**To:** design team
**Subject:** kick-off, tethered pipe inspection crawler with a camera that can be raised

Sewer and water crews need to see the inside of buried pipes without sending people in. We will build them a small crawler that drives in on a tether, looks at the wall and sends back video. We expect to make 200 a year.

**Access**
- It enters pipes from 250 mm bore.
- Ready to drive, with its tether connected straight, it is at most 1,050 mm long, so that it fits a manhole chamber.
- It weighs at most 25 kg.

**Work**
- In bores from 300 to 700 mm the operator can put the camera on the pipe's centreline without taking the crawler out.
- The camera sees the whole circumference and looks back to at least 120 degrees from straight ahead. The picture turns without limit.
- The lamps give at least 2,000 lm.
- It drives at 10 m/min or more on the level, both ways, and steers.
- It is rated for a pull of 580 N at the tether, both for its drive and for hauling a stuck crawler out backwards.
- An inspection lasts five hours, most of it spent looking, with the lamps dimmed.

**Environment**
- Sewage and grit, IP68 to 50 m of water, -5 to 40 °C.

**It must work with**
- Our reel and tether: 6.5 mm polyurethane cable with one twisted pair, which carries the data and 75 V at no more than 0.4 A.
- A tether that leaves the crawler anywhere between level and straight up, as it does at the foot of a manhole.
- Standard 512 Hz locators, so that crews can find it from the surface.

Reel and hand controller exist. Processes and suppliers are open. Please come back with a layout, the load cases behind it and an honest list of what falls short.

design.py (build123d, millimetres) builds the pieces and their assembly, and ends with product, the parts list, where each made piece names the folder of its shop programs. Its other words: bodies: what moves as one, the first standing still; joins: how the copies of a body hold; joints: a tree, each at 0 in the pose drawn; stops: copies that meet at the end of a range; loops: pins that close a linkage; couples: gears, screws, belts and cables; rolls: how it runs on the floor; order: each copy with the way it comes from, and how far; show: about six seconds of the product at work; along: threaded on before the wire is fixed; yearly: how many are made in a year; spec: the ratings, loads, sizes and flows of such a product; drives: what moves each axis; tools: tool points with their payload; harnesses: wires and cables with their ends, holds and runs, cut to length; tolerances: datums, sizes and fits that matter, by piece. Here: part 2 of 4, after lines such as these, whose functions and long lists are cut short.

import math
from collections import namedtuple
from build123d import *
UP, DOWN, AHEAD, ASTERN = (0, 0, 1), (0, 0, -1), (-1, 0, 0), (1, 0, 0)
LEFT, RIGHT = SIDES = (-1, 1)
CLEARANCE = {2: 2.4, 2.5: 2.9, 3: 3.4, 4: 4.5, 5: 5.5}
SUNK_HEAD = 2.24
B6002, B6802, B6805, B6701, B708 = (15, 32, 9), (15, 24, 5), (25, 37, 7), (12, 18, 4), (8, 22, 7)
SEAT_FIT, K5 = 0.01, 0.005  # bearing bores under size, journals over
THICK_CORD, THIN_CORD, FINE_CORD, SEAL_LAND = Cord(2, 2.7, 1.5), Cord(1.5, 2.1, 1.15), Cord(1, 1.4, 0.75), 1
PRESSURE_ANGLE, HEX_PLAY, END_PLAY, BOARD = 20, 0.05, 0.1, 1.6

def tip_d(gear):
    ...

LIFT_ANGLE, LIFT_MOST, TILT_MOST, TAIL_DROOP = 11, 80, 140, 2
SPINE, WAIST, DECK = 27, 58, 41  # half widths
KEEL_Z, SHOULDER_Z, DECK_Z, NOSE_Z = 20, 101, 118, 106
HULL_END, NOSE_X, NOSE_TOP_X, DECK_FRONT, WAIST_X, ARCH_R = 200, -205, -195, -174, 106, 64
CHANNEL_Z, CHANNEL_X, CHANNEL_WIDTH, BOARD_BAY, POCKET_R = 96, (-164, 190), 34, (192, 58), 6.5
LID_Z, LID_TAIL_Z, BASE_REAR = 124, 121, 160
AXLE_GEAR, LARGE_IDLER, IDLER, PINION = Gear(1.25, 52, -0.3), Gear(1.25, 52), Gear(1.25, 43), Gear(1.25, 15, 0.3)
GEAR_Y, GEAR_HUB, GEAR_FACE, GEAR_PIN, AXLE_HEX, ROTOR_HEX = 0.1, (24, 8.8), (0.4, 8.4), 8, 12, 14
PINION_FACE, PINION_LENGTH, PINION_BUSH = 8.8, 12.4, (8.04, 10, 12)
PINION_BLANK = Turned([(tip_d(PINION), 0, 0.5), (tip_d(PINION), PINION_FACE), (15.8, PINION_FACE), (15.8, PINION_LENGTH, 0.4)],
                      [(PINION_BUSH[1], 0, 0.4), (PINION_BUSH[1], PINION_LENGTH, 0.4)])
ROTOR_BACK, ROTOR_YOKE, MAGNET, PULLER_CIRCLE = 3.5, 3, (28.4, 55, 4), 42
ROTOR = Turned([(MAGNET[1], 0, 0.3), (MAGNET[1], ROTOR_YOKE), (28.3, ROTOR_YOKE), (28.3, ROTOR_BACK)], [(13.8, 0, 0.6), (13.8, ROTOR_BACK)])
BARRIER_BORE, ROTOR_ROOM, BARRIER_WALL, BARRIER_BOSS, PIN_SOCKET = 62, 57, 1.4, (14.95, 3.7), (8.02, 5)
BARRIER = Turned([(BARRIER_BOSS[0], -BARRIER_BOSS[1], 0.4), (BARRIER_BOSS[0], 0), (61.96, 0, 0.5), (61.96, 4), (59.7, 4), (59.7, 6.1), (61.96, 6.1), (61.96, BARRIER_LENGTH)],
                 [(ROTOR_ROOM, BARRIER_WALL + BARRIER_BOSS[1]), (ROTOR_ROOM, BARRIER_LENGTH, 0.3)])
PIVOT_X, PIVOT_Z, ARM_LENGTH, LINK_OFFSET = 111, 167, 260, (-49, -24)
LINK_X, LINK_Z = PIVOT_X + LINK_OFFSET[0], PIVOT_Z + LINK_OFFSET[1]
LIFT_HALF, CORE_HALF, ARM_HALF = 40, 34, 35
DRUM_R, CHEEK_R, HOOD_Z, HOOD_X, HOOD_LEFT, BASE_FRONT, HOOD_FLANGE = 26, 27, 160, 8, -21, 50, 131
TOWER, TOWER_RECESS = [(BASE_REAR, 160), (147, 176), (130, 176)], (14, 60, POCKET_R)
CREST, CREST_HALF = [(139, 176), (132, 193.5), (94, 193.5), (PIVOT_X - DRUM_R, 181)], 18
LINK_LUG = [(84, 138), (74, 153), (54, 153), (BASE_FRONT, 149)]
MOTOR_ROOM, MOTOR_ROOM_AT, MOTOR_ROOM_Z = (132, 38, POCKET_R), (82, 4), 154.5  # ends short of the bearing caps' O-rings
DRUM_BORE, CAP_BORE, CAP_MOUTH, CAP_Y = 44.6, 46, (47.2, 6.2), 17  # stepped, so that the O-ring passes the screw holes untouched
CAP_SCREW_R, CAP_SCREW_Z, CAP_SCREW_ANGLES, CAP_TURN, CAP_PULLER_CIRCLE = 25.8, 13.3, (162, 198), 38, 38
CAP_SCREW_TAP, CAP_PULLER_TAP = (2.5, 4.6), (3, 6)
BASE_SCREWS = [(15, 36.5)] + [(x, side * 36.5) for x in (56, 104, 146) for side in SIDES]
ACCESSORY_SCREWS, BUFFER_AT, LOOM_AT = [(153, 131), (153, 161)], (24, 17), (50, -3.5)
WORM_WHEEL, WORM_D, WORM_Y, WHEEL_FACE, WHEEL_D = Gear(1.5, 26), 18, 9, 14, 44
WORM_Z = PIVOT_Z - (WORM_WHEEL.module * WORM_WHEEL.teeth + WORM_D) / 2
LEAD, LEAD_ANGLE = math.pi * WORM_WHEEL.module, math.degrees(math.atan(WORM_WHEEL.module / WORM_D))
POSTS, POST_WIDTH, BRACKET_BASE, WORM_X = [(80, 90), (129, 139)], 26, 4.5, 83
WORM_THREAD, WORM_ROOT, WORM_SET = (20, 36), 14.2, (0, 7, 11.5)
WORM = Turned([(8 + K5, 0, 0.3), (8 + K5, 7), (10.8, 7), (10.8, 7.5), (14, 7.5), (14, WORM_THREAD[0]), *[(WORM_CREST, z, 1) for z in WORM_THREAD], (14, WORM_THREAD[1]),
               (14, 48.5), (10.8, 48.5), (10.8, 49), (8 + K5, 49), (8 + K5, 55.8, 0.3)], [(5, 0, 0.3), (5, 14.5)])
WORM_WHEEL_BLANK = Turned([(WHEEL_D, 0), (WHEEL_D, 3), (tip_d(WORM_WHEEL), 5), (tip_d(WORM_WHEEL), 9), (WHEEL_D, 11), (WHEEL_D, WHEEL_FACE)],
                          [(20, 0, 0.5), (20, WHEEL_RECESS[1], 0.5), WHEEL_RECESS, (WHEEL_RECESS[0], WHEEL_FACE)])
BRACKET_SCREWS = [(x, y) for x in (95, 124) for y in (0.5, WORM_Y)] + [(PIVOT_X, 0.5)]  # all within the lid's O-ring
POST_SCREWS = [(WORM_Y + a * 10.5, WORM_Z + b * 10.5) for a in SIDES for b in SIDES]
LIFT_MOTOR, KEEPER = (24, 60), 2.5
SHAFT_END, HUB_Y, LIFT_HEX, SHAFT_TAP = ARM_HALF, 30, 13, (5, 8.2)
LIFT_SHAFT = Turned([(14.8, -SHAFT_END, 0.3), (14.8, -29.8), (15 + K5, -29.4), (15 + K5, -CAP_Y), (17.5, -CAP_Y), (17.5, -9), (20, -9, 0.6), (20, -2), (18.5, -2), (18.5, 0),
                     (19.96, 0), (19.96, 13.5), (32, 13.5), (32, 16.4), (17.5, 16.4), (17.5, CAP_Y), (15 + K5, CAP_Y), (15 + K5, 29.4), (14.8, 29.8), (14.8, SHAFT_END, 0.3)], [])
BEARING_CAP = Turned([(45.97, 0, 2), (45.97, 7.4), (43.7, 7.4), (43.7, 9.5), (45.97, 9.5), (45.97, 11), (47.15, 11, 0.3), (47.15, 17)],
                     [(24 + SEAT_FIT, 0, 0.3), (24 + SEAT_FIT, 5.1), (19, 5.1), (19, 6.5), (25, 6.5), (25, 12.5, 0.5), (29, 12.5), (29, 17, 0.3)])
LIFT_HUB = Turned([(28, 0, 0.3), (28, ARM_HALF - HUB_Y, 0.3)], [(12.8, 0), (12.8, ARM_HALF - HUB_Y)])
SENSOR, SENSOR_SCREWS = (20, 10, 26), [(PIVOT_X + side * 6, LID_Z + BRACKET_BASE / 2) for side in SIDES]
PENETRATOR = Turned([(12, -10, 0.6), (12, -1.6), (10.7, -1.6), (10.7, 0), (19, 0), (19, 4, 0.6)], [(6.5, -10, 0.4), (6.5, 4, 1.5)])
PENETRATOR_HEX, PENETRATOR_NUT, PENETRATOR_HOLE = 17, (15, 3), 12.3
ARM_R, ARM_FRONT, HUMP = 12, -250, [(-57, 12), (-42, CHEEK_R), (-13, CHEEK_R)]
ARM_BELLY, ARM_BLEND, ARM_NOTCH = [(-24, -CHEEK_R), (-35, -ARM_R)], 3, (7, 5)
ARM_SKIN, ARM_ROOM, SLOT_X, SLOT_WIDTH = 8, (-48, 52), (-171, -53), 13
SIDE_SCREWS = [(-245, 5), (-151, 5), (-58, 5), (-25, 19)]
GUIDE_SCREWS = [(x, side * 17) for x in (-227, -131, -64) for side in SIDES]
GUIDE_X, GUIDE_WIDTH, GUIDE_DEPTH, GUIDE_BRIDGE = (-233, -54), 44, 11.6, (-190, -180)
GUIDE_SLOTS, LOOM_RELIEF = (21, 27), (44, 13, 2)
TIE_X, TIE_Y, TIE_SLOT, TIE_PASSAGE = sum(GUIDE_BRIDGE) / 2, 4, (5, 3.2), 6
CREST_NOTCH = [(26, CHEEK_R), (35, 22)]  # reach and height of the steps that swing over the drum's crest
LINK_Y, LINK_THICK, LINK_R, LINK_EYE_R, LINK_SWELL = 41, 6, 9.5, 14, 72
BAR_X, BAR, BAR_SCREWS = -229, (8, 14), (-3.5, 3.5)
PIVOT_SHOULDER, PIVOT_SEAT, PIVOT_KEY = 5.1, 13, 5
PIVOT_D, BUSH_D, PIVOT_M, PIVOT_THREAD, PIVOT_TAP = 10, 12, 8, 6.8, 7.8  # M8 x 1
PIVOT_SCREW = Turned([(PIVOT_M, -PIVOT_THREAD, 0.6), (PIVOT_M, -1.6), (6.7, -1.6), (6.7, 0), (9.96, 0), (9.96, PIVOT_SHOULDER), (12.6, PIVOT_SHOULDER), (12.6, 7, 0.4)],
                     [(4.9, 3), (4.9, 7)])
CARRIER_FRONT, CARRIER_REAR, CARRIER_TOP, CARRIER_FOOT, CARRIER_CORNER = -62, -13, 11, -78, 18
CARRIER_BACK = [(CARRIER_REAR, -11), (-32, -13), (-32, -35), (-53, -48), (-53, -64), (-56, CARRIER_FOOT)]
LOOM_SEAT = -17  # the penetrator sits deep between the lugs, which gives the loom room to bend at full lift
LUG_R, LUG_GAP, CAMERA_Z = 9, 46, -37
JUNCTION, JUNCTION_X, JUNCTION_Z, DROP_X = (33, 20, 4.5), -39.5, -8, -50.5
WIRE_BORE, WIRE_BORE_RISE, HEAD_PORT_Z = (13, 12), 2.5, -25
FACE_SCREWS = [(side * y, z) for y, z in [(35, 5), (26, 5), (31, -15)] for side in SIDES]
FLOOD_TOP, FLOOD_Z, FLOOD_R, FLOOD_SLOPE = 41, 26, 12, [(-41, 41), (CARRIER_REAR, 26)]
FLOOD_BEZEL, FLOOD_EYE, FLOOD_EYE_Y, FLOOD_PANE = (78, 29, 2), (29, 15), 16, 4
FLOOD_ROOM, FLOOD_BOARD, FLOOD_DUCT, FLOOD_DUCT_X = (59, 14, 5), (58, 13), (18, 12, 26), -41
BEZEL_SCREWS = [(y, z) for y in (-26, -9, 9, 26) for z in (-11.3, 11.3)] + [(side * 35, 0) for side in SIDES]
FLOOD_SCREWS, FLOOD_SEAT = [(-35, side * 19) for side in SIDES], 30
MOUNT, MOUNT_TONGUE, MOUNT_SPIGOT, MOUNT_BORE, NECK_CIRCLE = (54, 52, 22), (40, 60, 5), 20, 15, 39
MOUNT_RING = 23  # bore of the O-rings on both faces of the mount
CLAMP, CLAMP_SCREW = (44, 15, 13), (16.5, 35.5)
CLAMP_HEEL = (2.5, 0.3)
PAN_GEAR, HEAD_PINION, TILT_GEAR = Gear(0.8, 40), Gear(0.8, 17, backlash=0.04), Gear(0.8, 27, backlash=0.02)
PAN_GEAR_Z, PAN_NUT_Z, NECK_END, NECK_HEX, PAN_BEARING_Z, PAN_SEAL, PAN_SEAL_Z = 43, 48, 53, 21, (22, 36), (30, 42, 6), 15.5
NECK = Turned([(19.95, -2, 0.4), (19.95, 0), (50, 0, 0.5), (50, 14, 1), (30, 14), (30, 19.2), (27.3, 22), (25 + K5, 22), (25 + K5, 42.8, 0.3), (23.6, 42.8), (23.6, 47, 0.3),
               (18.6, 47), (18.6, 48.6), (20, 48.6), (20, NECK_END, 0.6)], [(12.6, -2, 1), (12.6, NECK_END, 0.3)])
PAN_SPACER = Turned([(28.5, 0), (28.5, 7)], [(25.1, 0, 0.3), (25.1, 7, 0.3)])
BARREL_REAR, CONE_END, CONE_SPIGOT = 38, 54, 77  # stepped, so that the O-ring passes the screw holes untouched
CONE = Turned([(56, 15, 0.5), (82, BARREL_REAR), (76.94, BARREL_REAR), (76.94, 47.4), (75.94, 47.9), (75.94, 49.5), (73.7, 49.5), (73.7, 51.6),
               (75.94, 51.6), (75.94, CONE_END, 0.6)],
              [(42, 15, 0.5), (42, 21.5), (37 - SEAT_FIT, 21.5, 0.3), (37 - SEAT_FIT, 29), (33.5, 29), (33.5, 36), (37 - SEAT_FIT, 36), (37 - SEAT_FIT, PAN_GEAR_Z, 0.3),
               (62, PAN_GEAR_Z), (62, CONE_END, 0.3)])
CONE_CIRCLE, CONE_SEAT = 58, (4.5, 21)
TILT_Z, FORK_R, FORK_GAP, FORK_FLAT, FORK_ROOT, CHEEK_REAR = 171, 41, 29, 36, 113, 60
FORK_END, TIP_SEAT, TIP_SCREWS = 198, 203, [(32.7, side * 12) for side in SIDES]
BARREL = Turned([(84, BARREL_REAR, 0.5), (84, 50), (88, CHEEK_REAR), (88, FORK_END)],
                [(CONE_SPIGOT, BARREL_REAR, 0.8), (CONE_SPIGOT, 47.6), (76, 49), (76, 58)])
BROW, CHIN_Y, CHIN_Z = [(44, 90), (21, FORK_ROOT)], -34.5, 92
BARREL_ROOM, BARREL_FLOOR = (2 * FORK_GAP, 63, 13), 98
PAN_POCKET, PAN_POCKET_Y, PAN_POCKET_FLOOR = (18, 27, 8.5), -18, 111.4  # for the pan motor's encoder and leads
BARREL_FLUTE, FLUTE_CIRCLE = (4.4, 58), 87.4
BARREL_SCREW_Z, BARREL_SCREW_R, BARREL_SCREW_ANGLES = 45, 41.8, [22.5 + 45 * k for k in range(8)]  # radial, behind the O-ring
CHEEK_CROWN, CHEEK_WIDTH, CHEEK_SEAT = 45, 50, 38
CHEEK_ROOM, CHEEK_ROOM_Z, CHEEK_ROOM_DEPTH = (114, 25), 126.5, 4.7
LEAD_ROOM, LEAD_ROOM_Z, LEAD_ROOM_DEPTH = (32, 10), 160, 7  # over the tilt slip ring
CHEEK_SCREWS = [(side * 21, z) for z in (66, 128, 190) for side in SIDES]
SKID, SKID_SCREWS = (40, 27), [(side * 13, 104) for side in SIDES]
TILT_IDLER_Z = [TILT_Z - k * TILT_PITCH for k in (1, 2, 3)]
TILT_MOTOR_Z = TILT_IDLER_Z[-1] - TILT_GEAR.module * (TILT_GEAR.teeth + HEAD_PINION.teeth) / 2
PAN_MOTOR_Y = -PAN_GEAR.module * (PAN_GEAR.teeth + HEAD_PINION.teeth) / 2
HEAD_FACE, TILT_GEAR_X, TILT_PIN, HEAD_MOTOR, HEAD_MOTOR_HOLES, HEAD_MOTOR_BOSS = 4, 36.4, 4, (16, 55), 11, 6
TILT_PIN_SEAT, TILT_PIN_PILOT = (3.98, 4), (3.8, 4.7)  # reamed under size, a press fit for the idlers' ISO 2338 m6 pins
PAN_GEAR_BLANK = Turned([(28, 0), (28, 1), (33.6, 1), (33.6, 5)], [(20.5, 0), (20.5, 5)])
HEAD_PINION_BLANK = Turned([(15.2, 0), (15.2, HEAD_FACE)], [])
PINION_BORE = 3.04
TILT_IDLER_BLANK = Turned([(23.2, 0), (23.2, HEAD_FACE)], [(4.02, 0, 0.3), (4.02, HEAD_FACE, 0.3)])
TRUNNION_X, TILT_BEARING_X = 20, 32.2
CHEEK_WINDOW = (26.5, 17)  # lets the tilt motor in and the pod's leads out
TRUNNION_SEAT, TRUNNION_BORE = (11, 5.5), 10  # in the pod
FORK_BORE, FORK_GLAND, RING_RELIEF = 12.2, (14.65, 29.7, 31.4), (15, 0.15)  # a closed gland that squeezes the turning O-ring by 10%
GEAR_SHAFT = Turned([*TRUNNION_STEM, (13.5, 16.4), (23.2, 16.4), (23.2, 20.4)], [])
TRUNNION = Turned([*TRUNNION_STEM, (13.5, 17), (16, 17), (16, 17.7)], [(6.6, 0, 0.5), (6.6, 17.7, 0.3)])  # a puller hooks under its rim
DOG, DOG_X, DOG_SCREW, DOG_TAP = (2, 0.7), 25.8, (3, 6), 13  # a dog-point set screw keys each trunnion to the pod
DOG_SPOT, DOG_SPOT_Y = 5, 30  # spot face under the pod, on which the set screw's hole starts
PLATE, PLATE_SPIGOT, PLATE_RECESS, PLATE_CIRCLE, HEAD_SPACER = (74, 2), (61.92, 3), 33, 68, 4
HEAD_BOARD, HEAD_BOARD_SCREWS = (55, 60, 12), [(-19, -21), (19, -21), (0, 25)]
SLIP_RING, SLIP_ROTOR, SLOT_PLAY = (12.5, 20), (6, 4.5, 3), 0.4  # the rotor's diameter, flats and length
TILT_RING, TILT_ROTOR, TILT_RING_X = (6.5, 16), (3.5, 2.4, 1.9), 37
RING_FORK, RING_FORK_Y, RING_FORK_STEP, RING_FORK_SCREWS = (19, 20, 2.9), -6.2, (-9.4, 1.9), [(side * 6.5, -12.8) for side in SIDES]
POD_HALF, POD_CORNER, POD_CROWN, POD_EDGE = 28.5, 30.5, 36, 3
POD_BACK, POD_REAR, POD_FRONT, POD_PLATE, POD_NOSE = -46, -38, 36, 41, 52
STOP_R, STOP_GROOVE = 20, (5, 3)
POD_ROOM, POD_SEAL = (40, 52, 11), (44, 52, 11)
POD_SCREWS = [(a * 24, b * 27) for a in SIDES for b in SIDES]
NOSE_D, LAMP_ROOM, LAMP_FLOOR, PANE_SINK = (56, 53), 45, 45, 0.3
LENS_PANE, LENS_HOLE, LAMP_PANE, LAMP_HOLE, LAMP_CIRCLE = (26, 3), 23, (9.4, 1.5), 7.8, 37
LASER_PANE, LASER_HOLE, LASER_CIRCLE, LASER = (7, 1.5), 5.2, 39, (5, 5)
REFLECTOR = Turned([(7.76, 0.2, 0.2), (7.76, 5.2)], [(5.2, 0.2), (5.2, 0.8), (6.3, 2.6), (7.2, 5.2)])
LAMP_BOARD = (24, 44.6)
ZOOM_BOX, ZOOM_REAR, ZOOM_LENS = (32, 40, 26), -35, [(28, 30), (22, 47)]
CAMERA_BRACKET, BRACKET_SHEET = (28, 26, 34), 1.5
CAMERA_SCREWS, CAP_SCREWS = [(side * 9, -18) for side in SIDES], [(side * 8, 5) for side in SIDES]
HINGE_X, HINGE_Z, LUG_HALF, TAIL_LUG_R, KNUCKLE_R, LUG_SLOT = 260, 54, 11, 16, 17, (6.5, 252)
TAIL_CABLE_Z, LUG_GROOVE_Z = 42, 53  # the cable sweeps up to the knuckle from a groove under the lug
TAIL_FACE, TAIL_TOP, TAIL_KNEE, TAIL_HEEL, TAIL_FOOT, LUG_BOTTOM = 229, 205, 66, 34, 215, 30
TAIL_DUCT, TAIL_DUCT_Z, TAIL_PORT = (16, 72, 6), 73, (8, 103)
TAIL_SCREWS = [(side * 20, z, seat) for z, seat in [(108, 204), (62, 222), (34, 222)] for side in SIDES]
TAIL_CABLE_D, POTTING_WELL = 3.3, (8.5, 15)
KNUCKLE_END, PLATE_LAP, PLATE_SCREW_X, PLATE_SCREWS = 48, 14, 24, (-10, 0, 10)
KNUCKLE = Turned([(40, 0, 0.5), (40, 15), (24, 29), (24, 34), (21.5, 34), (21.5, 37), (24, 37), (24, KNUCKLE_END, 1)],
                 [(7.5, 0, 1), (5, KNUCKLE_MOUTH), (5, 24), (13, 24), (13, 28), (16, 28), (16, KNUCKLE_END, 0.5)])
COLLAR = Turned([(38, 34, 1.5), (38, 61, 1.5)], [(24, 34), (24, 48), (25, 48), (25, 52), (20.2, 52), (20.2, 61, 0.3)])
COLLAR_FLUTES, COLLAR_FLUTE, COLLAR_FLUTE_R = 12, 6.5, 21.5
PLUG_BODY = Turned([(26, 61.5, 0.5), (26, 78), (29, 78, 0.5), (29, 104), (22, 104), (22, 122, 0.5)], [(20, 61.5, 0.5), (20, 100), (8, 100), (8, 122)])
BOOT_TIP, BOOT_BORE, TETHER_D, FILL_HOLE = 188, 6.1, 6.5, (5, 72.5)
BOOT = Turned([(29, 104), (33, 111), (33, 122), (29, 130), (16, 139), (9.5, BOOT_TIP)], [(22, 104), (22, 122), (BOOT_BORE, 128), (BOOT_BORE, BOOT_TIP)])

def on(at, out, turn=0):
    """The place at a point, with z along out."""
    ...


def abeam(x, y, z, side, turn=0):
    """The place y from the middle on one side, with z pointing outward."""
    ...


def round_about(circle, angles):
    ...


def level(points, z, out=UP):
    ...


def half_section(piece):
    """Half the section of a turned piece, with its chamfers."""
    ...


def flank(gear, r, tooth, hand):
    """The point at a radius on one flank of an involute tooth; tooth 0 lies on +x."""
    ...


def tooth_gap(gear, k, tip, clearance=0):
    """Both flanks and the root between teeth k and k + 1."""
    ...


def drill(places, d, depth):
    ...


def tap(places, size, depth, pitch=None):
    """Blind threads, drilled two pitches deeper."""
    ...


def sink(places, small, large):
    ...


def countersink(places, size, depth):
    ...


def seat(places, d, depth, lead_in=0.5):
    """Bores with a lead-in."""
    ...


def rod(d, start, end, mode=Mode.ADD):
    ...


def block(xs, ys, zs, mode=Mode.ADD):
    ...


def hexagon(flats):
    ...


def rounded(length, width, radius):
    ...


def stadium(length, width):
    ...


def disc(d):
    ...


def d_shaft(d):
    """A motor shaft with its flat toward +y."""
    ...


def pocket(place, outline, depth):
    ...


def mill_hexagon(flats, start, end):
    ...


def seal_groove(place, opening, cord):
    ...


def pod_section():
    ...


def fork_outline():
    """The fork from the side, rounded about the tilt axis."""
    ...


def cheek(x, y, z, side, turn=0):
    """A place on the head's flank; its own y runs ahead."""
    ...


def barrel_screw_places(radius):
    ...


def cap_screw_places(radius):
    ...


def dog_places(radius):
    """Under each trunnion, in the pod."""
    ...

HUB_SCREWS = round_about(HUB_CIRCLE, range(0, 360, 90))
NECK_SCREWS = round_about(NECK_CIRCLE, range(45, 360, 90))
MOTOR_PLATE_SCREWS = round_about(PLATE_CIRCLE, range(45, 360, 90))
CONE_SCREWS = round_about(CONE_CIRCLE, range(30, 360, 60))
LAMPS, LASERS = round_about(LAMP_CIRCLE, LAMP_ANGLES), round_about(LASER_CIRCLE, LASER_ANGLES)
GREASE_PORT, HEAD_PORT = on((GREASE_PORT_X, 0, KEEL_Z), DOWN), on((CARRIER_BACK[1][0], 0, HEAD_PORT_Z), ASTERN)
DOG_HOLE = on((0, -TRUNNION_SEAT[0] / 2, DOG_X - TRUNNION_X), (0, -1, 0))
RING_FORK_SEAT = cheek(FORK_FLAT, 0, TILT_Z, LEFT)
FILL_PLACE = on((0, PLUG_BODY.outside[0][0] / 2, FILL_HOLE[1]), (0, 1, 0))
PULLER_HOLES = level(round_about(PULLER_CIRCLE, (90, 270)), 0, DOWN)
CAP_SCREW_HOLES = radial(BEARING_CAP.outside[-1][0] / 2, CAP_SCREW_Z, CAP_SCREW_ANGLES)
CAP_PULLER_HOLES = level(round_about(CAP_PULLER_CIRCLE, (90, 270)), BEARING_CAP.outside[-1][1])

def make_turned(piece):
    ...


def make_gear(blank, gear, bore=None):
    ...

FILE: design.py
def make_drive_pinion():
    with BuildPart() as part:
        add(make_gear(PINION_BLANK, PINION))
        mill_hexagon(ROTOR_HEX, PINION_FACE, PINION_LENGTH)
    return part.part


def make_magnet_rotor():
    with BuildPart() as part:
        revolve(half_section(ROTOR), Axis.Z)
        extrude(hexagon(ROTOR_HEX), ROTOR_BACK, mode=Mode.SUBTRACT)
        # a screw jack in these threads lets the rotor down against the magnets, and draws it off
        drill(PULLER_HOLES, 4, ROTOR_BACK)
    return part.part


def make_coupling_barrier():
    """A boss on each face centres a thrust bearing; the wet one also carries an end of the pinion pin."""
    d, height = BARRIER_BOSS
    with BuildPart() as part:
        revolve(half_section(BARRIER), Axis.Z)
        pocket(Pos(0, 0, BARRIER_WALL + height), disc(ROTOR_ROOM) - disc(d), height)
        seat([on((0, 0, -height), DOWN)], *PIN_SOCKET)
    return part.part


# Lift

def make_lift_housing():
    with BuildPart() as part:
        # flanks with the link lugs and the rear tower, cut away round the arm's side plates
        with BuildSketch(Plane.XZ):
            Polygon((BASE_FRONT, LID_Z), (BASE_REAR, LID_Z), *TOWER, (PIVOT_X, LINK_LUG[0][1]), *LINK_LUG, align=None)
            with Locations((PIVOT_X, PIVOT_Z)):
                Circle(CHEEK_R + 2, mode=Mode.SUBTRACT)
                Rectangle(CHEEK_R + 2, CHEEK_R, align=Align.MIN, mode=Mode.SUBTRACT)
        extrude(amount=LIFT_HALF, both=True)
        # drum round the worm wheel
        with BuildSketch(Plane.XZ) as core:
            Polygon((BASE_FRONT, LID_Z), (BASE_REAR, LID_Z), *TOWER, (PIVOT_X - DRUM_R, PIVOT_Z), (PIVOT_X - DRUM_R, HOOD_Z), (BASE_FRONT, HOOD_Z), align=None)
            with Locations((PIVOT_X, PIVOT_Z)):
                Circle(DRUM_R)
            fillet([core.vertices().sort_by_distance(corner)[0] for corner in ((PIVOT_X - DRUM_R, HOOD_Z), TOWER[-1])], 4.5)
        extrude(amount=CORE_HALF, both=True)
        with BuildSketch(Plane.XZ) as crest:
            Polygon((PIVOT_X - DRUM_R, PIVOT_Z), (TOWER[1][0], PIVOT_Z), TOWER[1], *CREST, align=None)
            fillet(crest.vertices().sort_by_distance(CREST[0])[0], 4.5)
        extrude(amount=CREST_HALF, both=True)
        pocket(Pos(BASE_REAR, 0, TOWER[1][1]), rounded(*TOWER_RECESS), TOWER[1][1] - LID_Z)
        # hood over the motor, under the arm
        block((HOOD_X, BASE_FRONT), (HOOD_LEFT, CORE_HALF), (LID_Z, HOOD_Z))
        block((HOOD_X, BASE_FRONT), (HOOD_LEFT, LIFT_HALF), (LID_Z, HOOD_FLANGE))
        pocket(on((*MOTOR_ROOM_AT, LID_Z), DOWN), rounded(*MOTOR_ROOM), MOTOR_ROOM_Z - LID_Z)
        for side in SIDES:
            drill([abeam(PIVOT_X, CORE_HALF, PIVOT_Z, side)], DRUM_BORE, CORE_HALF)
            seat([abeam(PIVOT_X, CORE_HALF, PIVOT_Z, side)], *CAP_MOUTH)
            seat([abeam(PIVOT_X, CORE_HALF - CAP_MOUTH[1], PIVOT_Z, side)], CAP_BORE, CORE_HALF - CAP_MOUTH[1] - CAP_Y)
            tap([abeam(LINK_X, LIFT_HALF, LINK_Z, side)], PIVOT_M, PIVOT_TAP, 1)
            tap([abeam(x, LIFT_HALF, z, side) for x, z in ACCESSORY_SCREWS], 3, 6)
        tap(level(BASE_SCREWS[1:], LID_Z, DOWN), 3, 7)
        drill(level(BASE_SCREWS[:1], LID_Z, DOWN), 3, HOOD_FLANGE - LID_Z)
        drill([Pos(*LOOM_AT, HOOD_Z)], PENETRATOR_HOLE, HOOD_Z - MOTOR_ROOM_Z)
        drill(cap_screw_places(DRUM_R), CLEARANCE[2.5], 4)
        sink(cap_screw_places(CAP_SCREW_R + 1), CLEARANCE[2.5], 2.5 * SUNK_HEAD + 2)
    return part.part


def make_bearing_cap():
    """Slides over a 6802 bearing and holds a 15 x 25 x 6 lip seal against a shoulder; two M3 in its face take a puller."""
    with BuildPart() as part:
        revolve(half_section(BEARING_CAP), Axis.Z)
        tap(CAP_SCREW_HOLES, *CAP_SCREW_TAP)
        tap(CAP_PULLER_HOLES, *CAP_PULLER_TAP)
    return part.part


def make_lift_shaft():
    with BuildPart() as part:
        revolve(half_section(LIFT_SHAFT), Axis.Z)
        shoulder = LIFT_SHAFT.outside[-2][1]
        mill_hexagon(LIFT_HEX, shoulder, SHAFT_END)
        mill_hexagon(LIFT_HEX, -SHAFT_END, -shoulder)
        tap([on((0, 0, end * SHAFT_END), (0, 0, end)) for end in SIDES], *SHAFT_TAP)
    return part.part


def make_lift_hub():
    with BuildPart() as part:
        revolve(half_section(LIFT_HUB), Axis.Z)
        extrude(hexagon(LIFT_HEX), ARM_HALF - HUB_Y, mode=Mode.SUBTRACT)
        drill(level(HUB_SCREWS, ARM_HALF - HUB_Y), 3, ARM_HALF - HUB_Y)
    return part.part


def throat(offset):
    """The worm wheel's teeth at an offset from its middle, where the worm curves away from them."""
    reach = WORM_D / 2 + 1.25 * WORM_WHEEL.module
    return WORM_WHEEL._replace(shift=(reach - math.sqrt(reach ** 2 - offset ** 2)) / WORM_WHEEL.module)


def make_worm_wheel():
    twist = math.degrees(math.tan(math.radians(LEAD_ANGLE)) / (WORM_WHEEL.module * WORM_WHEEL.teeth / 2))
    rim, sections = WHEEL_D / 2 + 0.25, []
    for offset in [(WHEEL_FACE + 0.2) * k / 6 for k in range(-3, 4)]:
        gear = throat(offset)
        tip = min(rim, tip_d(gear) / 2 + 0.6)
        mouth = Edge.make_line(flank(gear, tip, 0, 1), flank(gear, tip, 1, -1))
        sections.append(Pos(0, 0, WHEEL_FACE / 2 + offset) * Rot(0, 0, twist * offset) * Face(Wire([*tooth_gap(gear, 0, tip, 0.3), mouth])))
    with BuildPart() as part:
        revolve(half_section(WORM_WHEEL_BLANK), Axis.Z)
        gap = loft(sections, mode=Mode.PRIVATE)
        with PolarLocations(0, WORM_WHEEL.teeth):
            add(gap, mode=Mode.SUBTRACT)
    return part.part


def worm_gap(d):
    """Width of the worm's groove at a diameter."""
    return LEAD / 2 + WORM_WHEEL.backlash + (d - WORM_D) * math.tan(math.radians(PRESSURE_ANGLE))


def make_worm():
    start, crest = PIVOT_X - WORM_X - 2.25 * LEAD, WORM_D + 2.2 * WORM_WHEEL.module
    with BuildPart() as part:
        revolve(half_section(WORM), Axis.Z)
        with BuildSketch(Plane.XZ, mode=Mode.PRIVATE) as gap:
            Polygon(*[(d / 2, start + s * worm_gap(d) / 2) for d, s in ((WORM_ROOT, -1), (crest, -1), (crest, 1), (WORM_ROOT, 1))], align=None)
        turn = sweep(gap.sketch, Edge.make_helix(LEAD, LEAD, WORM_D / 2, (0, 0, start)), is_frenet=True, mode=Mode.PRIVATE)
        for k in range(5):
            add(Pos(0, 0, k * LEAD) * turn, mode=Mode.SUBTRACT)
        drill([on(WORM_SET, (0, 1, 0))], 4, WORM_SET[1])
    return part.part


def make_worm_bracket():
    """Seats for two 708 angular contact bearings, face to face"""
    across = (WORM_Y - POST_WIDTH / 2, WORM_Y + POST_WIDTH / 2)
    front, rear = POSTS[0][0], POSTS[1][1]
    with BuildPart() as part:
        block((front, rear), across, (LID_Z, LID_Z + BRACKET_BASE))
        for post in POSTS:
            block(post, across, (LID_Z, WORM_Z + POST_WIDTH / 2))
        seat([on((rear, WORM_Y, WORM_Z), ASTERN)], B708[1] - SEAT_FIT, rear - WORM_X, 0.3)
        drill([on((front, WORM_Y, WORM_Z), AHEAD)], 14, WORM_X - front)
        tap([on((x, y, z), out) for x, out in ((front, AHEAD), (rear, ASTERN)) for y, z in POST_SCREWS], 2.5, 5)
        drill(level(BRACKET_SCREWS, LID_Z, DOWN), 3, BRACKET_BASE)
        tap([on((x, across[0], z), (0, -1, 0)) for x, z in SENSOR_SCREWS], 2, 5)
    return part.part


def make_bearing_keeper():
    with BuildPart() as part:
        extrude(rounded(POST_WIDTH + 1.4, POST_WIDTH + 1.4, 2), KEEPER)
        rod(18, 0, KEEPER, Mode.SUBTRACT)
        drill(level([(y - WORM_Y, z - WORM_Z) for y, z in POST_SCREWS], KEEPER), CLEARANCE[2.5], KEEPER)
    return part.part


def make_penetrator():
    with BuildPart() as part:
        revolve(half_section(PENETRATOR), Axis.Z)
        mill_hexagon(PENETRATOR_HEX, 0, PENETRATOR.outside[-1][1])
    return part.part


def make_lift_arm():
    with BuildPart() as part:
        with BuildSketch(Plane.XZ) as profile:
            Polygon((ARM_FRONT, 0), (HUMP[-1][0], 0), *HUMP[::-1], (ARM_FRONT, ARM_R), align=None)
            fillet([profile.vertices().sort_by_distance(corner)[0] for corner in HUMP[:2]], 8.5)
            Circle(DRUM_R + 1, mode=Mode.SUBTRACT)
        extrude(amount=ARM_HALF, both=True)
        pocket(on((ARM_FRONT, 0, 0), DOWN), rounded(2 * (ARM_ROOM[0] - ARM_FRONT), ARM_ROOM[1], POCKET_R), ARM_SKIN)
        pocket(on((ARM_FRONT, 0, ARM_SKIN), DOWN), stadium(2 * LOOM_RELIEF[0], LOOM_RELIEF[1]), LOOM_RELIEF[2])
        pocket(Pos(sum(SLOT_X) / 2, 0, CHEEK_R), stadium(SLOT_X[1] - SLOT_X[0], SLOT_WIDTH), CHEEK_R)
        pocket(Pos(ARM_FRONT, 0, ARM_R), stadium(2 * ARM_NOTCH[0], ARM_NOTCH[1]), ARM_R)
        for reach, height in CREST_NOTCH:
            pocket(on((0, 0, 0), DOWN), rounded(2 * reach, 2 * CREST_HALF + 2, 4.5), height)
        countersink(level(GUIDE_SCREWS, ARM_R), 2.5, ARM_R)
        tap([abeam(x, ARM_HALF, z, side) for x, z in SIDE_SCREWS for side in SIDES], 3, 6)
    return part.part


def make_right_arm_plate():
    thick = LIFT_HALF - ARM_HALF
    with BuildPart() as part:
        with BuildSketch(Plane.XZ.offset(-LIFT_HALF)) as profile:
            with BuildLine():
                Polyline((0, CHEEK_R), HUMP[1], HUMP[0], (-ARM_LENGTH, ARM_R))
                CenterArc((-ARM_LENGTH, 0), ARM_R, 90, 180)
                Polyline((-ARM_LENGTH, -ARM_R), *ARM_BELLY[::-1], (0, -CHEEK_R))
                CenterArc((0, 0), CHEEK_R, -90, 180)
            make_face()
            fillet([profile.vertices().sort_by_distance(corner)[0] for corner in HUMP[:2] + ARM_BELLY], 8.5)
        extrude(amount=thick, dir=(0, -1, 0))
        fillet(part.edges().group_by(Axis.Y)[-1], ARM_BLEND)
        countersink([abeam(x, LIFT_HALF, z, RIGHT) for x, z in SIDE_SCREWS + HUB_SCREWS], 3, thick)
        countersink([abeam(0, LIFT_HALF, 0, RIGHT)], 5, thick)
        drill([abeam(-ARM_LENGTH, LIFT_HALF, 0, RIGHT)], BUSH_D, thick)
        drill([abeam(-ARM_LENGTH, LIFT_HALF, 0, RIGHT)], PIVOT_SEAT, 1)
    return part.part


def make_left_arm_plate():
    with BuildPart() as part:
        add(make_right_arm_plate())
        mirror(about=Plane.XZ, mode=Mode.REPLACE)
    return part.part


def make_cable_guide():
    """The loom is tied under its bridge, through two slots; it rests on the buffer when the lift is folded"""
    with BuildPart() as part:
        extrude(Pos(sum(GUIDE_X) / 2, 0, ARM_SKIN - GUIDE_DEPTH) * rounded(GUIDE_X[1] - GUIDE_X[0], GUIDE_WIDTH, 3), GUIDE_DEPTH)
        for end, root, width in zip(GUIDE_X, GUIDE_BRIDGE, GUIDE_SLOTS):
            pocket(Pos(end, 0, ARM_SKIN), stadium(2 * abs(end - root), width), GUIDE_DEPTH)
        block(GUIDE_X, [side * (TIE_Y + TIE_SLOT[1]) for side in SIDES], (ARM_SKIN - TIE_PASSAGE, ARM_SKIN), Mode.SUBTRACT)
        for side in SIDES:
            pocket(Pos(TIE_X, side * TIE_Y, ARM_SKIN), stadium(*TIE_SLOT), GUIDE_DEPTH)
        drill(level(GUIDE_SCREWS, ARM_SKIN), 2.5, GUIDE_DEPTH)
    return part.part

def make_side_link():
    eyes = level([(0, 0), (-ARM_LENGTH, 0)], LINK_THICK)
    with BuildPart() as part:
        with BuildSketch():
            with BuildLine():
                CenterArc((0, 0), LINK_EYE_R, -90, 180)
                CenterArc((-ARM_LENGTH, 0), LINK_R, 90, 180)
                for s in SIDES:
                    Polyline((0, s * LINK_EYE_R), (-LINK_SWELL, s * LINK_R), (-ARM_LENGTH, s * LINK_R))
            make_face()
        extrude(amount=LINK_THICK, dir=UP)
        chamfer(part.edges().group_by(Axis.Z)[-1], 0.8)
        drill(eyes, BUSH_D, LINK_THICK)
        drill(eyes[1:], PIVOT_SEAT, 2)
        sink(eyes[:1], 17, 21)
        drill(level([(BAR_X, y) for y in BAR_SCREWS], LINK_THICK), CLEARANCE[3], LINK_THICK)
        pocket(on((BAR_X, 0, LINK_THICK), UP, 90), stadium(13.5, 6.5), 2)
    return part.part


def make_cross_bar():
    with BuildPart() as part:
        Box(BAR[0], 2 * LINK_Y, BAR[1])
        tap([abeam(0, LINK_Y, z, side) for z in BAR_SCREWS for side in SIDES], 3, 7)
    return part.part


def make_pivot_screw():
    with BuildPart() as part:
        revolve(half_section(PIVOT_SCREW), Axis.Z)
        pocket(Pos(0, 0, PIVOT_SCREW.outside[-1][1]), hexagon(PIVOT_KEY), 3)
    return part.part


def make_head_carrier():
    face = on((CARRIER_FRONT, 0, CAMERA_Z), AHEAD)
    with BuildPart() as part:
        with BuildSketch(Plane.XZ) as profile:
            Polygon((CARRIER_FRONT, CARRIER_TOP), (CARRIER_FRONT, CARRIER_FOOT), *CARRIER_BACK[::-1], (CARRIER_REAR, CARRIER_TOP), align=None)
            fillet([profile.vertices().sort_by_distance(corner)[0] for corner in CARRIER_BACK[1:4]], POCKET_R)
        extrude(amount=LIFT_HALF, both=True)
        chamfer(part.edges().filter_by(Axis.X).group_by(Axis.Z)[0], CARRIER_CORNER)
        with BuildSketch(Plane.XZ.offset(LUG_GAP / 2), Plane.XZ.offset(-CORE_HALF)):
            Circle(LUG_R)
            Rectangle(-CARRIER_REAR, 2 * LUG_R, align=(Align.MAX, Align.CENTER))
        extrude(amount=CORE_HALF - LUG_GAP / 2)
        for side in SIDES:
            drill([abeam(0, CORE_HALF, 0, side)], PIVOT_M, CORE_HALF)
            tap([abeam(LINK_OFFSET[0], LIFT_HALF, LINK_OFFSET[1], side)], PIVOT_M, PIVOT_TAP, 1)
        # the loom parts here for floodlight and camera
        pocket(Pos(JUNCTION_X, 0, CARRIER_TOP), rounded(*JUNCTION), CARRIER_TOP - JUNCTION_Z)
        seal_groove(Pos(JUNCTION_X, 0, CARRIER_TOP), rounded(*JUNCTION), THIN_CORD)
        block((LOOM_SEAT, CARRIER_REAR), (-LUG_GAP / 2, LUG_GAP / 2), (CARRIER_FOOT, CARRIER_TOP), Mode.SUBTRACT)
        drill([on((LOOM_SEAT, 0, 0), ASTERN)], PENETRATOR.outside[0][0], 12)
        drill([Pos(DROP_X, 0, JUNCTION_Z)], 10.5, JUNCTION_Z - CAMERA_Z)
        seat([face], MOUNT_SPIGOT, 2.5)
        drill([face * Pos(0, WIRE_BORE_RISE, 0)], *WIRE_BORE)
        # test port of the dry room that floodlight, carrier, head and pod share
        drill([HEAD_PORT], 5, CARRIER_BACK[1][0] - DROP_X)
        sink([HEAD_PORT], 5, 5 * SUNK_HEAD)
        tap([on((CARRIER_FRONT, y, z), AHEAD) for y, z in FACE_SCREWS], 3, 6)
        tap(level(FLOOD_SCREWS, CARRIER_TOP), 3, 7)
        tap([face * Pos(s * CLAMP_SCREW[0], CLAMP_SCREW[1]) for s in SIDES], 4, 9)
        drill([face * Pos(s * CLAMP_SCREW[0], -CLAMP_SCREW[1]) for s in SIDES], 4, 9)
    return part.part


def make_floodlight_housing():
    face = on((CARRIER_FRONT, 0, FLOOD_Z), AHEAD)
    with BuildPart() as part:
        with BuildSketch(Plane.XZ) as profile:
            Polygon((CARRIER_FRONT, CARRIER_TOP), (CARRIER_REAR, CARRIER_TOP), *FLOOD_SLOPE[::-1], (CARRIER_FRONT, FLOOD_TOP), align=None)
            fillet(profile.vertices().sort_by_distance(FLOOD_SLOPE[0])[0], 2 * FLOOD_R)
        extrude(amount=LIFT_HALF, both=True)
        crest = part.edges().filter_by(lambda e: abs(e.center().Y) > LIFT_HALF - 1 and e.center().Z > FLOOD_Z + 1)
        fillet(crest, FLOOD_R)
        seal_groove(face, stadium(*FLOOD_ROOM[:2]), FINE_CORD)
        pocket(face, stadium(*FLOOD_ROOM[:2]), FLOOD_ROOM[2])
        pocket(face, rounded(*FLOOD_DUCT[:2], 4.5), FLOOD_DUCT[2])
        drill([on((FLOOD_DUCT_X, 0, CARRIER_TOP), DOWN)], 9, FLOOD_Z - CARRIER_TOP)
        tap([face * Pos(y, z) for y, z in BEZEL_SCREWS], 2, 4.5)
        drill(level(FLOOD_SCREWS, FLOOD_TOP), CLEARANCE[3], FLOOD_TOP - CARRIER_TOP)
        drill(level(FLOOD_SCREWS, FLOOD_TOP), 6.5, FLOOD_TOP - FLOOD_SEAT)
    return part.part


def make_floodlight_bezel():
    with BuildPart() as part:
        extrude(stadium(*FLOOD_BEZEL[:2]), FLOOD_BEZEL[2])
        for side in SIDES:
            pocket(Pos(side * FLOOD_EYE_Y, 0, FLOOD_BEZEL[2]), stadium(*FLOOD_EYE), FLOOD_BEZEL[2])
        countersink(level(BEZEL_SCREWS, FLOOD_BEZEL[2]), 2, FLOOD_BEZEL[2])
    return part.part


def make_floodlight_window():
    """The bezel clamps it on an O-ring; its holes leave it room to grow."""
    with BuildPart() as part:
        extrude(stadium(*FLOOD_BEZEL[:2]), FLOOD_PANE)
        drill(level(BEZEL_SCREWS, FLOOD_PANE), 2.6, FLOOD_PANE)
    return part.part


def make_floodlight_board():
    with BuildPart() as part:
        extrude(stadium(*FLOOD_BOARD), BOARD)
    return part.part


def make_mount_clamp():
    """Stands on its heel and presses a tongue of the camera mount; drawn about the camera's axis."""
    foot = MOUNT[1] / 2 + 0.2
    with BuildPart() as part:
        extrude(Pos(0, foot + CLAMP[1] / 2) * rounded(*CLAMP[:2], 3), CLAMP[2])
        chamfer(part.edges().group_by(Axis.Z)[-1], 1)
        block((-CLAMP[0], CLAMP[0]), (0, MOUNT_TONGUE[1] / 2 + 0.2), (0, MOUNT_TONGUE[2]), Mode.SUBTRACT)
        block((-CLAMP[0], CLAMP[0]), (0, foot + CLAMP[1] - CLAMP_HEEL[0]), (0, CLAMP_HEEL[1]), Mode.SUBTRACT)
        places = level([(side * CLAMP_SCREW[0], CLAMP_SCREW[1]) for side in SIDES], CLAMP[2])
        drill(places, CLEARANCE[4], CLAMP[2])
        drill(places, 7.5, 4)
    return part.part


# Camera head

def make_camera_mount():
    back = on((0, 0, 0), DOWN)
    with BuildPart() as part:
        extrude(rounded(*MOUNT[:2], 6), MOUNT[2])
        chamfer(part.edges().group_by(Axis.Z)[-1], 0.8)
        extrude(rounded(*MOUNT_TONGUE[:2], 2), MOUNT_TONGUE[2])
        rod(MOUNT_SPIGOT - 0.05, -2, 0)
        rod(MOUNT_BORE, -2, MOUNT[2], Mode.SUBTRACT)
        seat([Pos(0, 0, MOUNT[2])], MOUNT_SPIGOT, 2.5, 0.3)
        for face in (back, Pos(0, 0, MOUNT[2])):
            pocket(face, disc(MOUNT_RING + 2 * THIN_CORD.width) - disc(MOUNT_RING), THIN_CORD.depth)
        drill(level(NECK_SCREWS, 0, DOWN), CLEARANCE[4], MOUNT[2])
        drill(level(NECK_SCREWS, 0, DOWN), 7.5, 8)
    return part.part


def make_camera_neck():
    """The fixed hollow spindle: seats for two 6805 bearings, M20 x 1 for the locknut."""
    with BuildPart() as part:
        revolve(half_section(NECK), Axis.Z)
        mill_hexagon(NECK_HEX, NECK.outside[9][1], NECK.outside[10][1])
        tap(level(NECK_SCREWS, 0, DOWN), 4, 7.2)
    return part.part


def make_bearing_spacer():
    return make_turned(PAN_SPACER)


def make_head_cone():
    with BuildPart() as part:
        revolve(half_section(CONE), Axis.Z)
        tap(level(MOTOR_PLATE_SCREWS, CONE_END), 2.5, 5)
        tap(barrel_screw_places(CONE_SPIGOT / 2), 2.5, 4)
        drill(level(CONE_SCREWS, 0, DOWN), *CONE_SEAT)
        tap(level(CONE_SCREWS, CONE_SEAT[1], DOWN), 2, 4.8)
    return part.part


def make_head_barrel():
    with BuildPart() as part:
        revolve(half_section(BARREL), Axis.Z)
        extrude(fork_outline(), CHEEK_CROWN, both=True, mode=Mode.INTERSECT)
        pocket(on((0, CHEEK_CROWN, TILT_Z), (0, 1, 0)), rounded(2 * FORK_GAP, 2 * (TILT_Z - FORK_ROOT), POCKET_R), 2 * CHEEK_CROWN)
        with BuildSketch(Plane.YZ):
            Polygon(BROW[1], BROW[0], (CHEEK_CROWN, BROW[0][1]), (CHEEK_CROWN, FORK_ROOT + CHEEK_CROWN - BROW[1][0]), align=None)
        extrude(amount=FORK_GAP - POCKET_R, both=True, mode=Mode.SUBTRACT)
        block((-FORK_GAP, FORK_GAP), (-CHEEK_CROWN, CHIN_Y), (CHIN_Z, TILT_Z), Mode.SUBTRACT)
        pocket(on((0, 0, BARREL_REAR), DOWN), rounded(*BARREL_ROOM), BARREL_FLOOR - BARREL_REAR)
        pocket(on((0, PAN_POCKET_Y, BARREL_FLOOR), DOWN), rounded(*PAN_POCKET), PAN_POCKET_FLOOR - BARREL_FLOOR)
        drill(level(round_about(FLUTE_CIRCLE, BARREL_SCREW_ANGLES), 0, DOWN), *BARREL_FLUTE)
        tap([on((x, CHIN_Y, z), (0, -1, 0)) for x, z in SKID_SCREWS], 3, 7)
        drill(barrel_screw_places(CHEEK_CROWN), CLEARANCE[2.5], CHEEK_CROWN - FORK_FLAT)
        sink(barrel_screw_places(BARREL_SCREW_R + 1), CLEARANCE[2.5], 2.5 * SUNK_HEAD + 2)
        wall = FORK_FLAT - FORK_GAP
        for side in SIDES:
            block((side * FORK_FLAT, side * CHEEK_CROWN), (-CHEEK_CROWN, CHEEK_CROWN), (CHEEK_REAR, 2 * TILT_Z), Mode.SUBTRACT)
            seal_groove(cheek(FORK_FLAT, 0, CHEEK_ROOM_Z, side, 90), stadium(*CHEEK_ROOM), THIN_CORD)
            trunnion = [cheek(FORK_FLAT, 0, TILT_Z, side)]
            seat(trunnion, B6701[1] + SEAT_FIT, FORK_FLAT - TILT_BEARING_X, 0.3)
            drill([cheek(TILT_BEARING_X, 0, TILT_Z, side)], *RING_RELIEF)
            drill(trunnion, FORK_BORE, wall)
            drill([cheek(FORK_GLAND[2], 0, TILT_Z, side)], FORK_GLAND[0], FORK_GLAND[2] - FORK_GLAND[1])
            tap(level([(side * x, y) for x, y in TIP_SCREWS], FORK_END), 2.5, 6)
            tap([cheek(FORK_FLAT, y, z, side) for y, z in CHEEK_SCREWS], 2.5, 4.7)
        pocket(cheek(FORK_FLAT, 0, TILT_MOTOR_Z - (CHEEK_WINDOW[0] - CHEEK_WINDOW[1]) / 2, LEFT, 90), stadium(*CHEEK_WINDOW), wall)
        tap([RING_FORK_SEAT * Pos(*at) for at in RING_FORK_SCREWS], 2, 4)
        idler_pins = [cheek(FORK_FLAT, 0, z, RIGHT) for z in TILT_IDLER_Z]
        seat(idler_pins, *TILT_PIN_SEAT, 0.4)
        drill(idler_pins, *TILT_PIN_PILOT)
        drill([cheek(FORK_FLAT, 0, TILT_Z + STOP_R, RIGHT)], TILT_PIN, wall)
        drill([cheek(FORK_FLAT, 0, TILT_MOTOR_Z, RIGHT)], HEAD_MOTOR_BOSS, wall)
        countersink([cheek(FORK_FLAT, s * HEAD_MOTOR_HOLES / 2, TILT_MOTOR_Z, RIGHT) for s in SIDES], 2, wall)
    return part.part


def make_cheek_cover():
    """Drawn as the left one; turned about the head's axis it is the right."""
    with BuildPart() as part:
        rod(2 * CHEEK_CROWN, CHEEK_REAR + 0.3, FORK_END - 0.3)
        block((FORK_FLAT, CHEEK_CROWN), (-CHEEK_WIDTH / 2, CHEEK_WIDTH / 2), (0, 2 * TILT_Z), Mode.INTERSECT)
        pocket(on((FORK_FLAT, 0, CHEEK_ROOM_Z), AHEAD, 90), stadium(*CHEEK_ROOM), CHEEK_ROOM_DEPTH)
        pocket(on((FORK_FLAT, 0, LEAD_ROOM_Z), AHEAD, 90), stadium(*LEAD_ROOM), LEAD_ROOM_DEPTH)
        for y, z in CHEEK_SCREWS:
            drill([cheek(CHEEK_CROWN, y, z, LEFT)], CLEARANCE[2.5], CHEEK_CROWN - FORK_FLAT)
            pocket(cheek(CHEEK_CROWN, y + math.copysign(4, y), z, LEFT), stadium(14.5, 6.5), CHEEK_CROWN - CHEEK_SEAT)
    return part.part


def make_fork_tip():
    """The bumper that ends a cheek; drawn as the left one."""
    with BuildPart() as part:
        rod(BARREL.outside[-1][0], FORK_END, TILT_Z + CHEEK_CROWN)
        extrude(Pos(FORK_GAP, 0, 0) * fork_outline(), CHEEK_CROWN, dir=ASTERN, mode=Mode.INTERSECT)
        drill(level(TIP_SCREWS, TIP_SEAT), CLEARANCE[2.5], TIP_SEAT - FORK_END)
        drill(level(TIP_SCREWS, TILT_Z + FORK_R), 5, TILT_Z + FORK_R - TIP_SEAT)
    return part.part


def make_chin_skid():
    with BuildPart() as part:
        rod(BARREL.outside[-1][0], CHIN_Z + 0.3, CHIN_Z + SKID[1])
        block((-SKID[0] / 2, SKID[0] / 2), (-CHEEK_CROWN, CHIN_Y), (0, TILT_Z), Mode.INTERSECT)
        places = [on((x, -CHEEK_CROWN, z), (0, -1, 0)) for x, z in SKID_SCREWS]
        drill(places, CLEARANCE[3], CHEEK_CROWN + CHIN_Y)
        drill(places, 6.5, CHEEK_CROWN + CHIN_Y - 4)
    return part.part


def make_motor_plate():
    """Its spigot in the cone and the reamed seat of the motor's boss set the pan gears' centres."""
    thick = PLATE[1] + PLATE_SPIGOT[1]
    with BuildPart() as part:
        rod(PLATE[0], 0, PLATE[1])
        rod(PLATE_SPIGOT[0], -PLATE_SPIGOT[1], 0)
        rod(PLATE_RECESS, -PLATE_SPIGOT[1], 0, Mode.SUBTRACT)
        pocket(Pos(0, 0, PLATE[1]), stadium(SLIP_ROTOR[0] + 3, SLIP_ROTOR[1] + SLOT_PLAY), PLATE[1])
        drill([Pos(0, PAN_MOTOR_Y, PLATE[1])], HEAD_MOTOR_BOSS, thick)
        drill(level([(s * HEAD_MOTOR_HOLES / 2, PAN_MOTOR_Y) for s in SIDES], PLATE[1]), CLEARANCE[2], thick)
        drill(level(MOTOR_PLATE_SCREWS, PLATE[1]), CLEARANCE[2.5], PLATE[1])
        drill(level(HEAD_BOARD_SCREWS, PLATE[1]), 2, thick)
    return part.part


def make_slip_ring_fork():
    """Reaches over the hollow trunnion and keeps the tilt slip ring's rotor from turning"""
    (width, length, height), (step, lift) = RING_FORK, RING_FORK_STEP
    with BuildPart() as part:
        extrude(Pos(0, RING_FORK_Y) * rounded(width, length, 2), height)
        block((-width, width), (step, length), (0, lift), Mode.SUBTRACT)
        pocket(on((0, length / 2 - TILT_ROTOR[0], height), UP, 90), stadium(length, TILT_ROTOR[1] + SLOT_PLAY), height)
        countersink(level(RING_FORK_SCREWS, height), 2, height)
    return part.part


def make_head_board():
    with BuildPart() as part:
        extrude(rounded(*HEAD_BOARD), BOARD)
        pocket(on((0, PAN_MOTOR_Y - 5, BOARD), UP, 90), stadium(HEAD_MOTOR[0] + 12, HEAD_MOTOR[0] + 2), BOARD)
        rod(7, 0, BOARD, Mode.SUBTRACT)
        drill(level(HEAD_BOARD_SCREWS, BOARD), 2.2, BOARD)
    return part.part


def make_pan_gear():
    return make_gear(PAN_GEAR_BLANK, PAN_GEAR, hexagon(NECK_HEX))


def make_head_pinion():
    return make_gear(HEAD_PINION_BLANK, HEAD_PINION, d_shaft(PINION_BORE))


def make_tilt_idler_gear():
    return make_gear(TILT_IDLER_BLANK, TILT_GEAR)


def make_tilt_gear_shaft():
    with BuildPart() as part:
        add(make_gear(GEAR_SHAFT, TILT_GEAR))
        drill([DOG_HOLE], *DOG)
    return part.part


def make_hollow_trunnion():
    with BuildPart() as part:
        revolve(half_section(TRUNNION), Axis.Z)
        drill([DOG_HOLE], *DOG)
    return part.part


def make_camera_pod():
    with BuildPart() as part:
        extrude(Pos(0, 0, POD_REAR) * pod_section(), POD_FRONT - POD_REAR, dir=UP)
        pocket(Pos(0, 0, POD_FRONT), rounded(*POD_ROOM), POD_FRONT - POD_REAR)
        for z, out in ((POD_FRONT, UP), (POD_REAR, DOWN)):
            seal_groove(on((0, 0, z), out), rounded(*POD_SEAL), THIN_CORD)
            tap(level(POD_SCREWS, z, out), 2.5, 6)
        seat([cheek(POD_HALF, 0, 0, side) for side in SIDES], *TRUNNION_SEAT, 0.2)
        seat([cheek(POD_HALF - TRUNNION_SEAT[1], 0, 0, side) for side in SIDES], TRUNNION_BORE, TRUNNION_SEAT[1], 0.4)
        for side, at in zip(SIDES, dog_places(POD_CROWN)):
            pocket(at * Pos(-side * DOG_SPOT / 2, 0), stadium(2 * DOG_SPOT, DOG_SPOT), POD_CROWN - DOG_SPOT_Y)
        drill(dog_places(DOG_SPOT_Y), CLEARANCE[DOG_SCREW[0]], DOG_SPOT_Y - DOG_TAP)
        drill(dog_places(DOG_TAP), DOG_SCREW[0], DOG_TAP)
        # the stop pin meets this groove's ends just past the range, which homes the encoder
        with BuildSketch(mode=Mode.PRIVATE) as track:
            SlotArc(Edge.make_circle(STOP_R, start_angle=-TILT_MOST, end_angle=TILT_MOST), STOP_GROOVE[0])
        pocket(cheek(POD_HALF, 0, 0, RIGHT, 90), track.face(), STOP_GROOVE[1])
    return part.part


def make_pod_cap():
    with BuildPart() as part:
        extrude(Pos(0, 0, POD_BACK) * pod_section(), POD_REAR - POD_BACK, dir=UP)
        chamfer(part.edges().group_by(Axis.Z)[0], 2.5)
        drill(level(POD_SCREWS, POD_BACK, DOWN), CLEARANCE[2.5], POD_REAR - POD_BACK)
        for x, y in POD_SCREWS:
            pocket(on((x + math.copysign(3, x), y + math.copysign(3, y), POD_BACK), DOWN), rounded(13, 13, 3.2), 3)
        tap(level(CAP_SCREWS, POD_REAR), 2.5, 4.4)
    return part.part


def make_pod_bezel():
    with BuildPart() as part:
        extrude(Pos(0, 0, POD_FRONT) * pod_section(), POD_PLATE - POD_FRONT, dir=UP)
        rod(NOSE_D[0], POD_PLATE, POD_NOSE)
        chamfer(part.edges().group_by(Axis.Z)[-1], (NOSE_D[0] - NOSE_D[1]) / 2)
        # the lamp board is bonded flat on this floor, which takes its heat
        rod(LAMP_ROOM, POD_FRONT, LAMP_FLOOR, Mode.SUBTRACT)
        drill(level(POD_SCREWS, POD_PLATE), CLEARANCE[2.5], POD_PLATE - POD_FRONT)
        for points, pane, hole in (([(0, 0)], LENS_PANE, LENS_HOLE), (LAMPS, LAMP_PANE, LAMP_HOLE), (LASERS, LASER_PANE, LASER_HOLE)):
            drill(level(points, POD_NOSE), pane[0], pane[1] + PANE_SINK)
            drill(level(points, POD_NOSE), hole, POD_NOSE - LAMP_FLOOR)
    return part.part


def make_lamp_reflector():
    return make_turned(REFLECTOR)


def make_lamp_board():
    return make_ring(*LAMP_BOARD, BOARD)


def make_camera_bracket():
    floor = -ZOOM_BOX[1] / 2 - BRACKET_SHEET
    with BuildPart() as part:
        with BuildSketch(Plane.YZ) as section:
            with Locations((floor, POD_REAR)):
                Rectangle(BRACKET_SHEET, CAMERA_BRACKET[1], align=Align.MIN)
                Rectangle(CAMERA_BRACKET[2], BRACKET_SHEET, align=Align.MIN)
            fillet(section.vertices().sort_by_distance((floor + BRACKET_SHEET, POD_REAR + BRACKET_SHEET))[0], BRACKET_SHEET)
            fillet(section.vertices().sort_by_distance((floor, POD_REAR))[0], 2 * BRACKET_SHEET)
        extrude(amount=CAMERA_BRACKET[0] / 2, both=True)
        drill(level(CAP_SCREWS, POD_REAR, DOWN), CLEARANCE[2.5], BRACKET_SHEET)
        drill([on((x, floor, z), (0, -1, 0)) for x, z in CAMERA_SCREWS], CLEARANCE[2.5], BRACKET_SHEET)
    return part.part


# Tail

def make_tail_cap():
    front = on((HULL_END, 0, TAIL_DUCT_Z), AHEAD, 90)
    with BuildPart() as part:
        with BuildSketch(Plane.XZ) as profile:
            Polygon((HULL_END, KEEL_Z), (TAIL_FOOT, KEEL_Z), (TAIL_FACE, TAIL_HEEL), (TAIL_FACE, TAIL_KNEE), (TAIL_TOP, LID_TAIL_Z), (HULL_END, LID_TAIL_Z), align=None)
        extrude(amount=SPINE, both=True)
        # the lug's square heel holds the tail level
        with BuildSketch(Plane.XZ) as lug:
            add(profile.sketch_local)
            Polygon((TAIL_FOOT, LUG_BOTTOM), (HINGE_X - 10, LUG_BOTTOM), (HINGE_X + 5, HINGE_Z - 14), (HINGE_X, TAIL_KNEE), (TAIL_FOOT, TAIL_KNEE), align=None)
            with Locations((HINGE_X, HINGE_Z)):
                Circle(TAIL_LUG_R)
                Rectangle(KNUCKLE_R, TAIL_LUG_R, rotation=-TAIL_DROOP, align=(Align.MIN, Align.MAX))
                Polygon((0, 0), (KNUCKLE_R, 0), *round_about(2 * TAIL_LUG_R - 0.1, [22]), rotation=-TAIL_DROOP, align=None)
            roots = [(TAIL_FACE, TAIL_KNEE), (TAIL_FACE - 4, LUG_BOTTOM), (HINGE_X - 10, TAIL_KNEE), (HINGE_X + 2, HINGE_Z - TAIL_LUG_R)]
            fillet([lug.vertices().sort_by_distance(corner)[0] for corner in roots], 4.5)
        extrude(amount=LUG_HALF, both=True)
        block((LUG_SLOT[1], 2 * HINGE_X), (-LUG_SLOT[0] / 2, LUG_SLOT[0] / 2), (0, LID_Z), Mode.SUBTRACT)
        pocket(on((HINGE_X, 0, 0), DOWN), stadium(2 * (HINGE_X - TAIL_FACE), LUG_SLOT[0]), LUG_GROOVE_Z)
        drill([abeam(HINGE_X, LUG_HALF, HINGE_Z, RIGHT)], PIVOT_M, 2 * LUG_HALF)
        pocket(front, stadium(TAIL_DUCT[1], TAIL_DUCT[0]), TAIL_DUCT[2])
        seal_groove(front, stadium(TAIL_DUCT[1], TAIL_DUCT[0]), THIN_CORD)
        drill([on((HULL_END, 0, TAIL_CABLE_Z), AHEAD)], KNUCKLE.inside[1][0], TAIL_FACE + LUG_SLOT[0] - HULL_END)
        drill([on((HULL_END, 0, TAIL_CABLE_Z), AHEAD)], *POTTING_WELL)
        for y, z, x in TAIL_SCREWS:
            drill([on((x, y, z), ASTERN)], CLEARANCE[4], x - HULL_END)
            drill([on((TAIL_FACE, y, z), ASTERN)], 8.5, TAIL_FACE - x)
    return part.part


def make_tail_knuckle():
    """M24 x 1.5 for the tether collar."""
    cheeks = LUG_HALF + 1
    with BuildPart() as part:
        revolve(half_section(KNUCKLE), Axis.Z)
        Box(2 * KNUCKLE_R, 2 * KNUCKLE_R, 2 * KNUCKLE_END, mode=Mode.INTERSECT)
        for side in SIDES:
            block((side * cheeks, side * KNUCKLE_R), (-KNUCKLE_R, KNUCKLE_R), (0, PLATE_LAP), Mode.SUBTRACT)
            tap([cheek(cheeks, y, PLATE_SCREW_X - KNUCKLE_R, side) for y in PLATE_SCREWS], 3, 6)
    return part.part


def make_knuckle_plate():
    thick = KNUCKLE_R - LUG_HALF - 1
    with BuildPart() as part:
        with BuildSketch():
            Circle(TAIL_LUG_R)
            Rectangle(KNUCKLE_R + PLATE_LAP - 0.1, 2 * TAIL_LUG_R, align=(Align.MIN, Align.CENTER))
        extrude(amount=thick)
        chamfer(part.edges().group_by(Axis.Z)[-1], 0.8)
        rod(BUSH_D, 0, thick, Mode.SUBTRACT)
        rod(PIVOT_SEAT, thick - 1, thick, Mode.SUBTRACT)
        countersink(level([(PLATE_SCREW_X, y) for y in PLATE_SCREWS], thick), 3, thick)
    return part.part


def make_tether_collar():
    with BuildPart() as part:
        revolve(half_section(COLLAR), Axis.Z)
        with PolarLocations(COLLAR_FLUTE_R, COLLAR_FLUTES):
            rod(COLLAR_FLUTE, COLLAR.outside[0][1], COLLAR.outside[-1][1], Mode.SUBTRACT)
    return part.part


def make_plug_body():
    with BuildPart() as part:
        revolve(half_section(PLUG_BODY), Axis.Z)
        drill([FILL_PLACE], FILL_HOLE[0], PLUG_BODY.outside[0][0] / 2)
    return part.part


def make_tether_boot():
    return make_turned(BOOT)
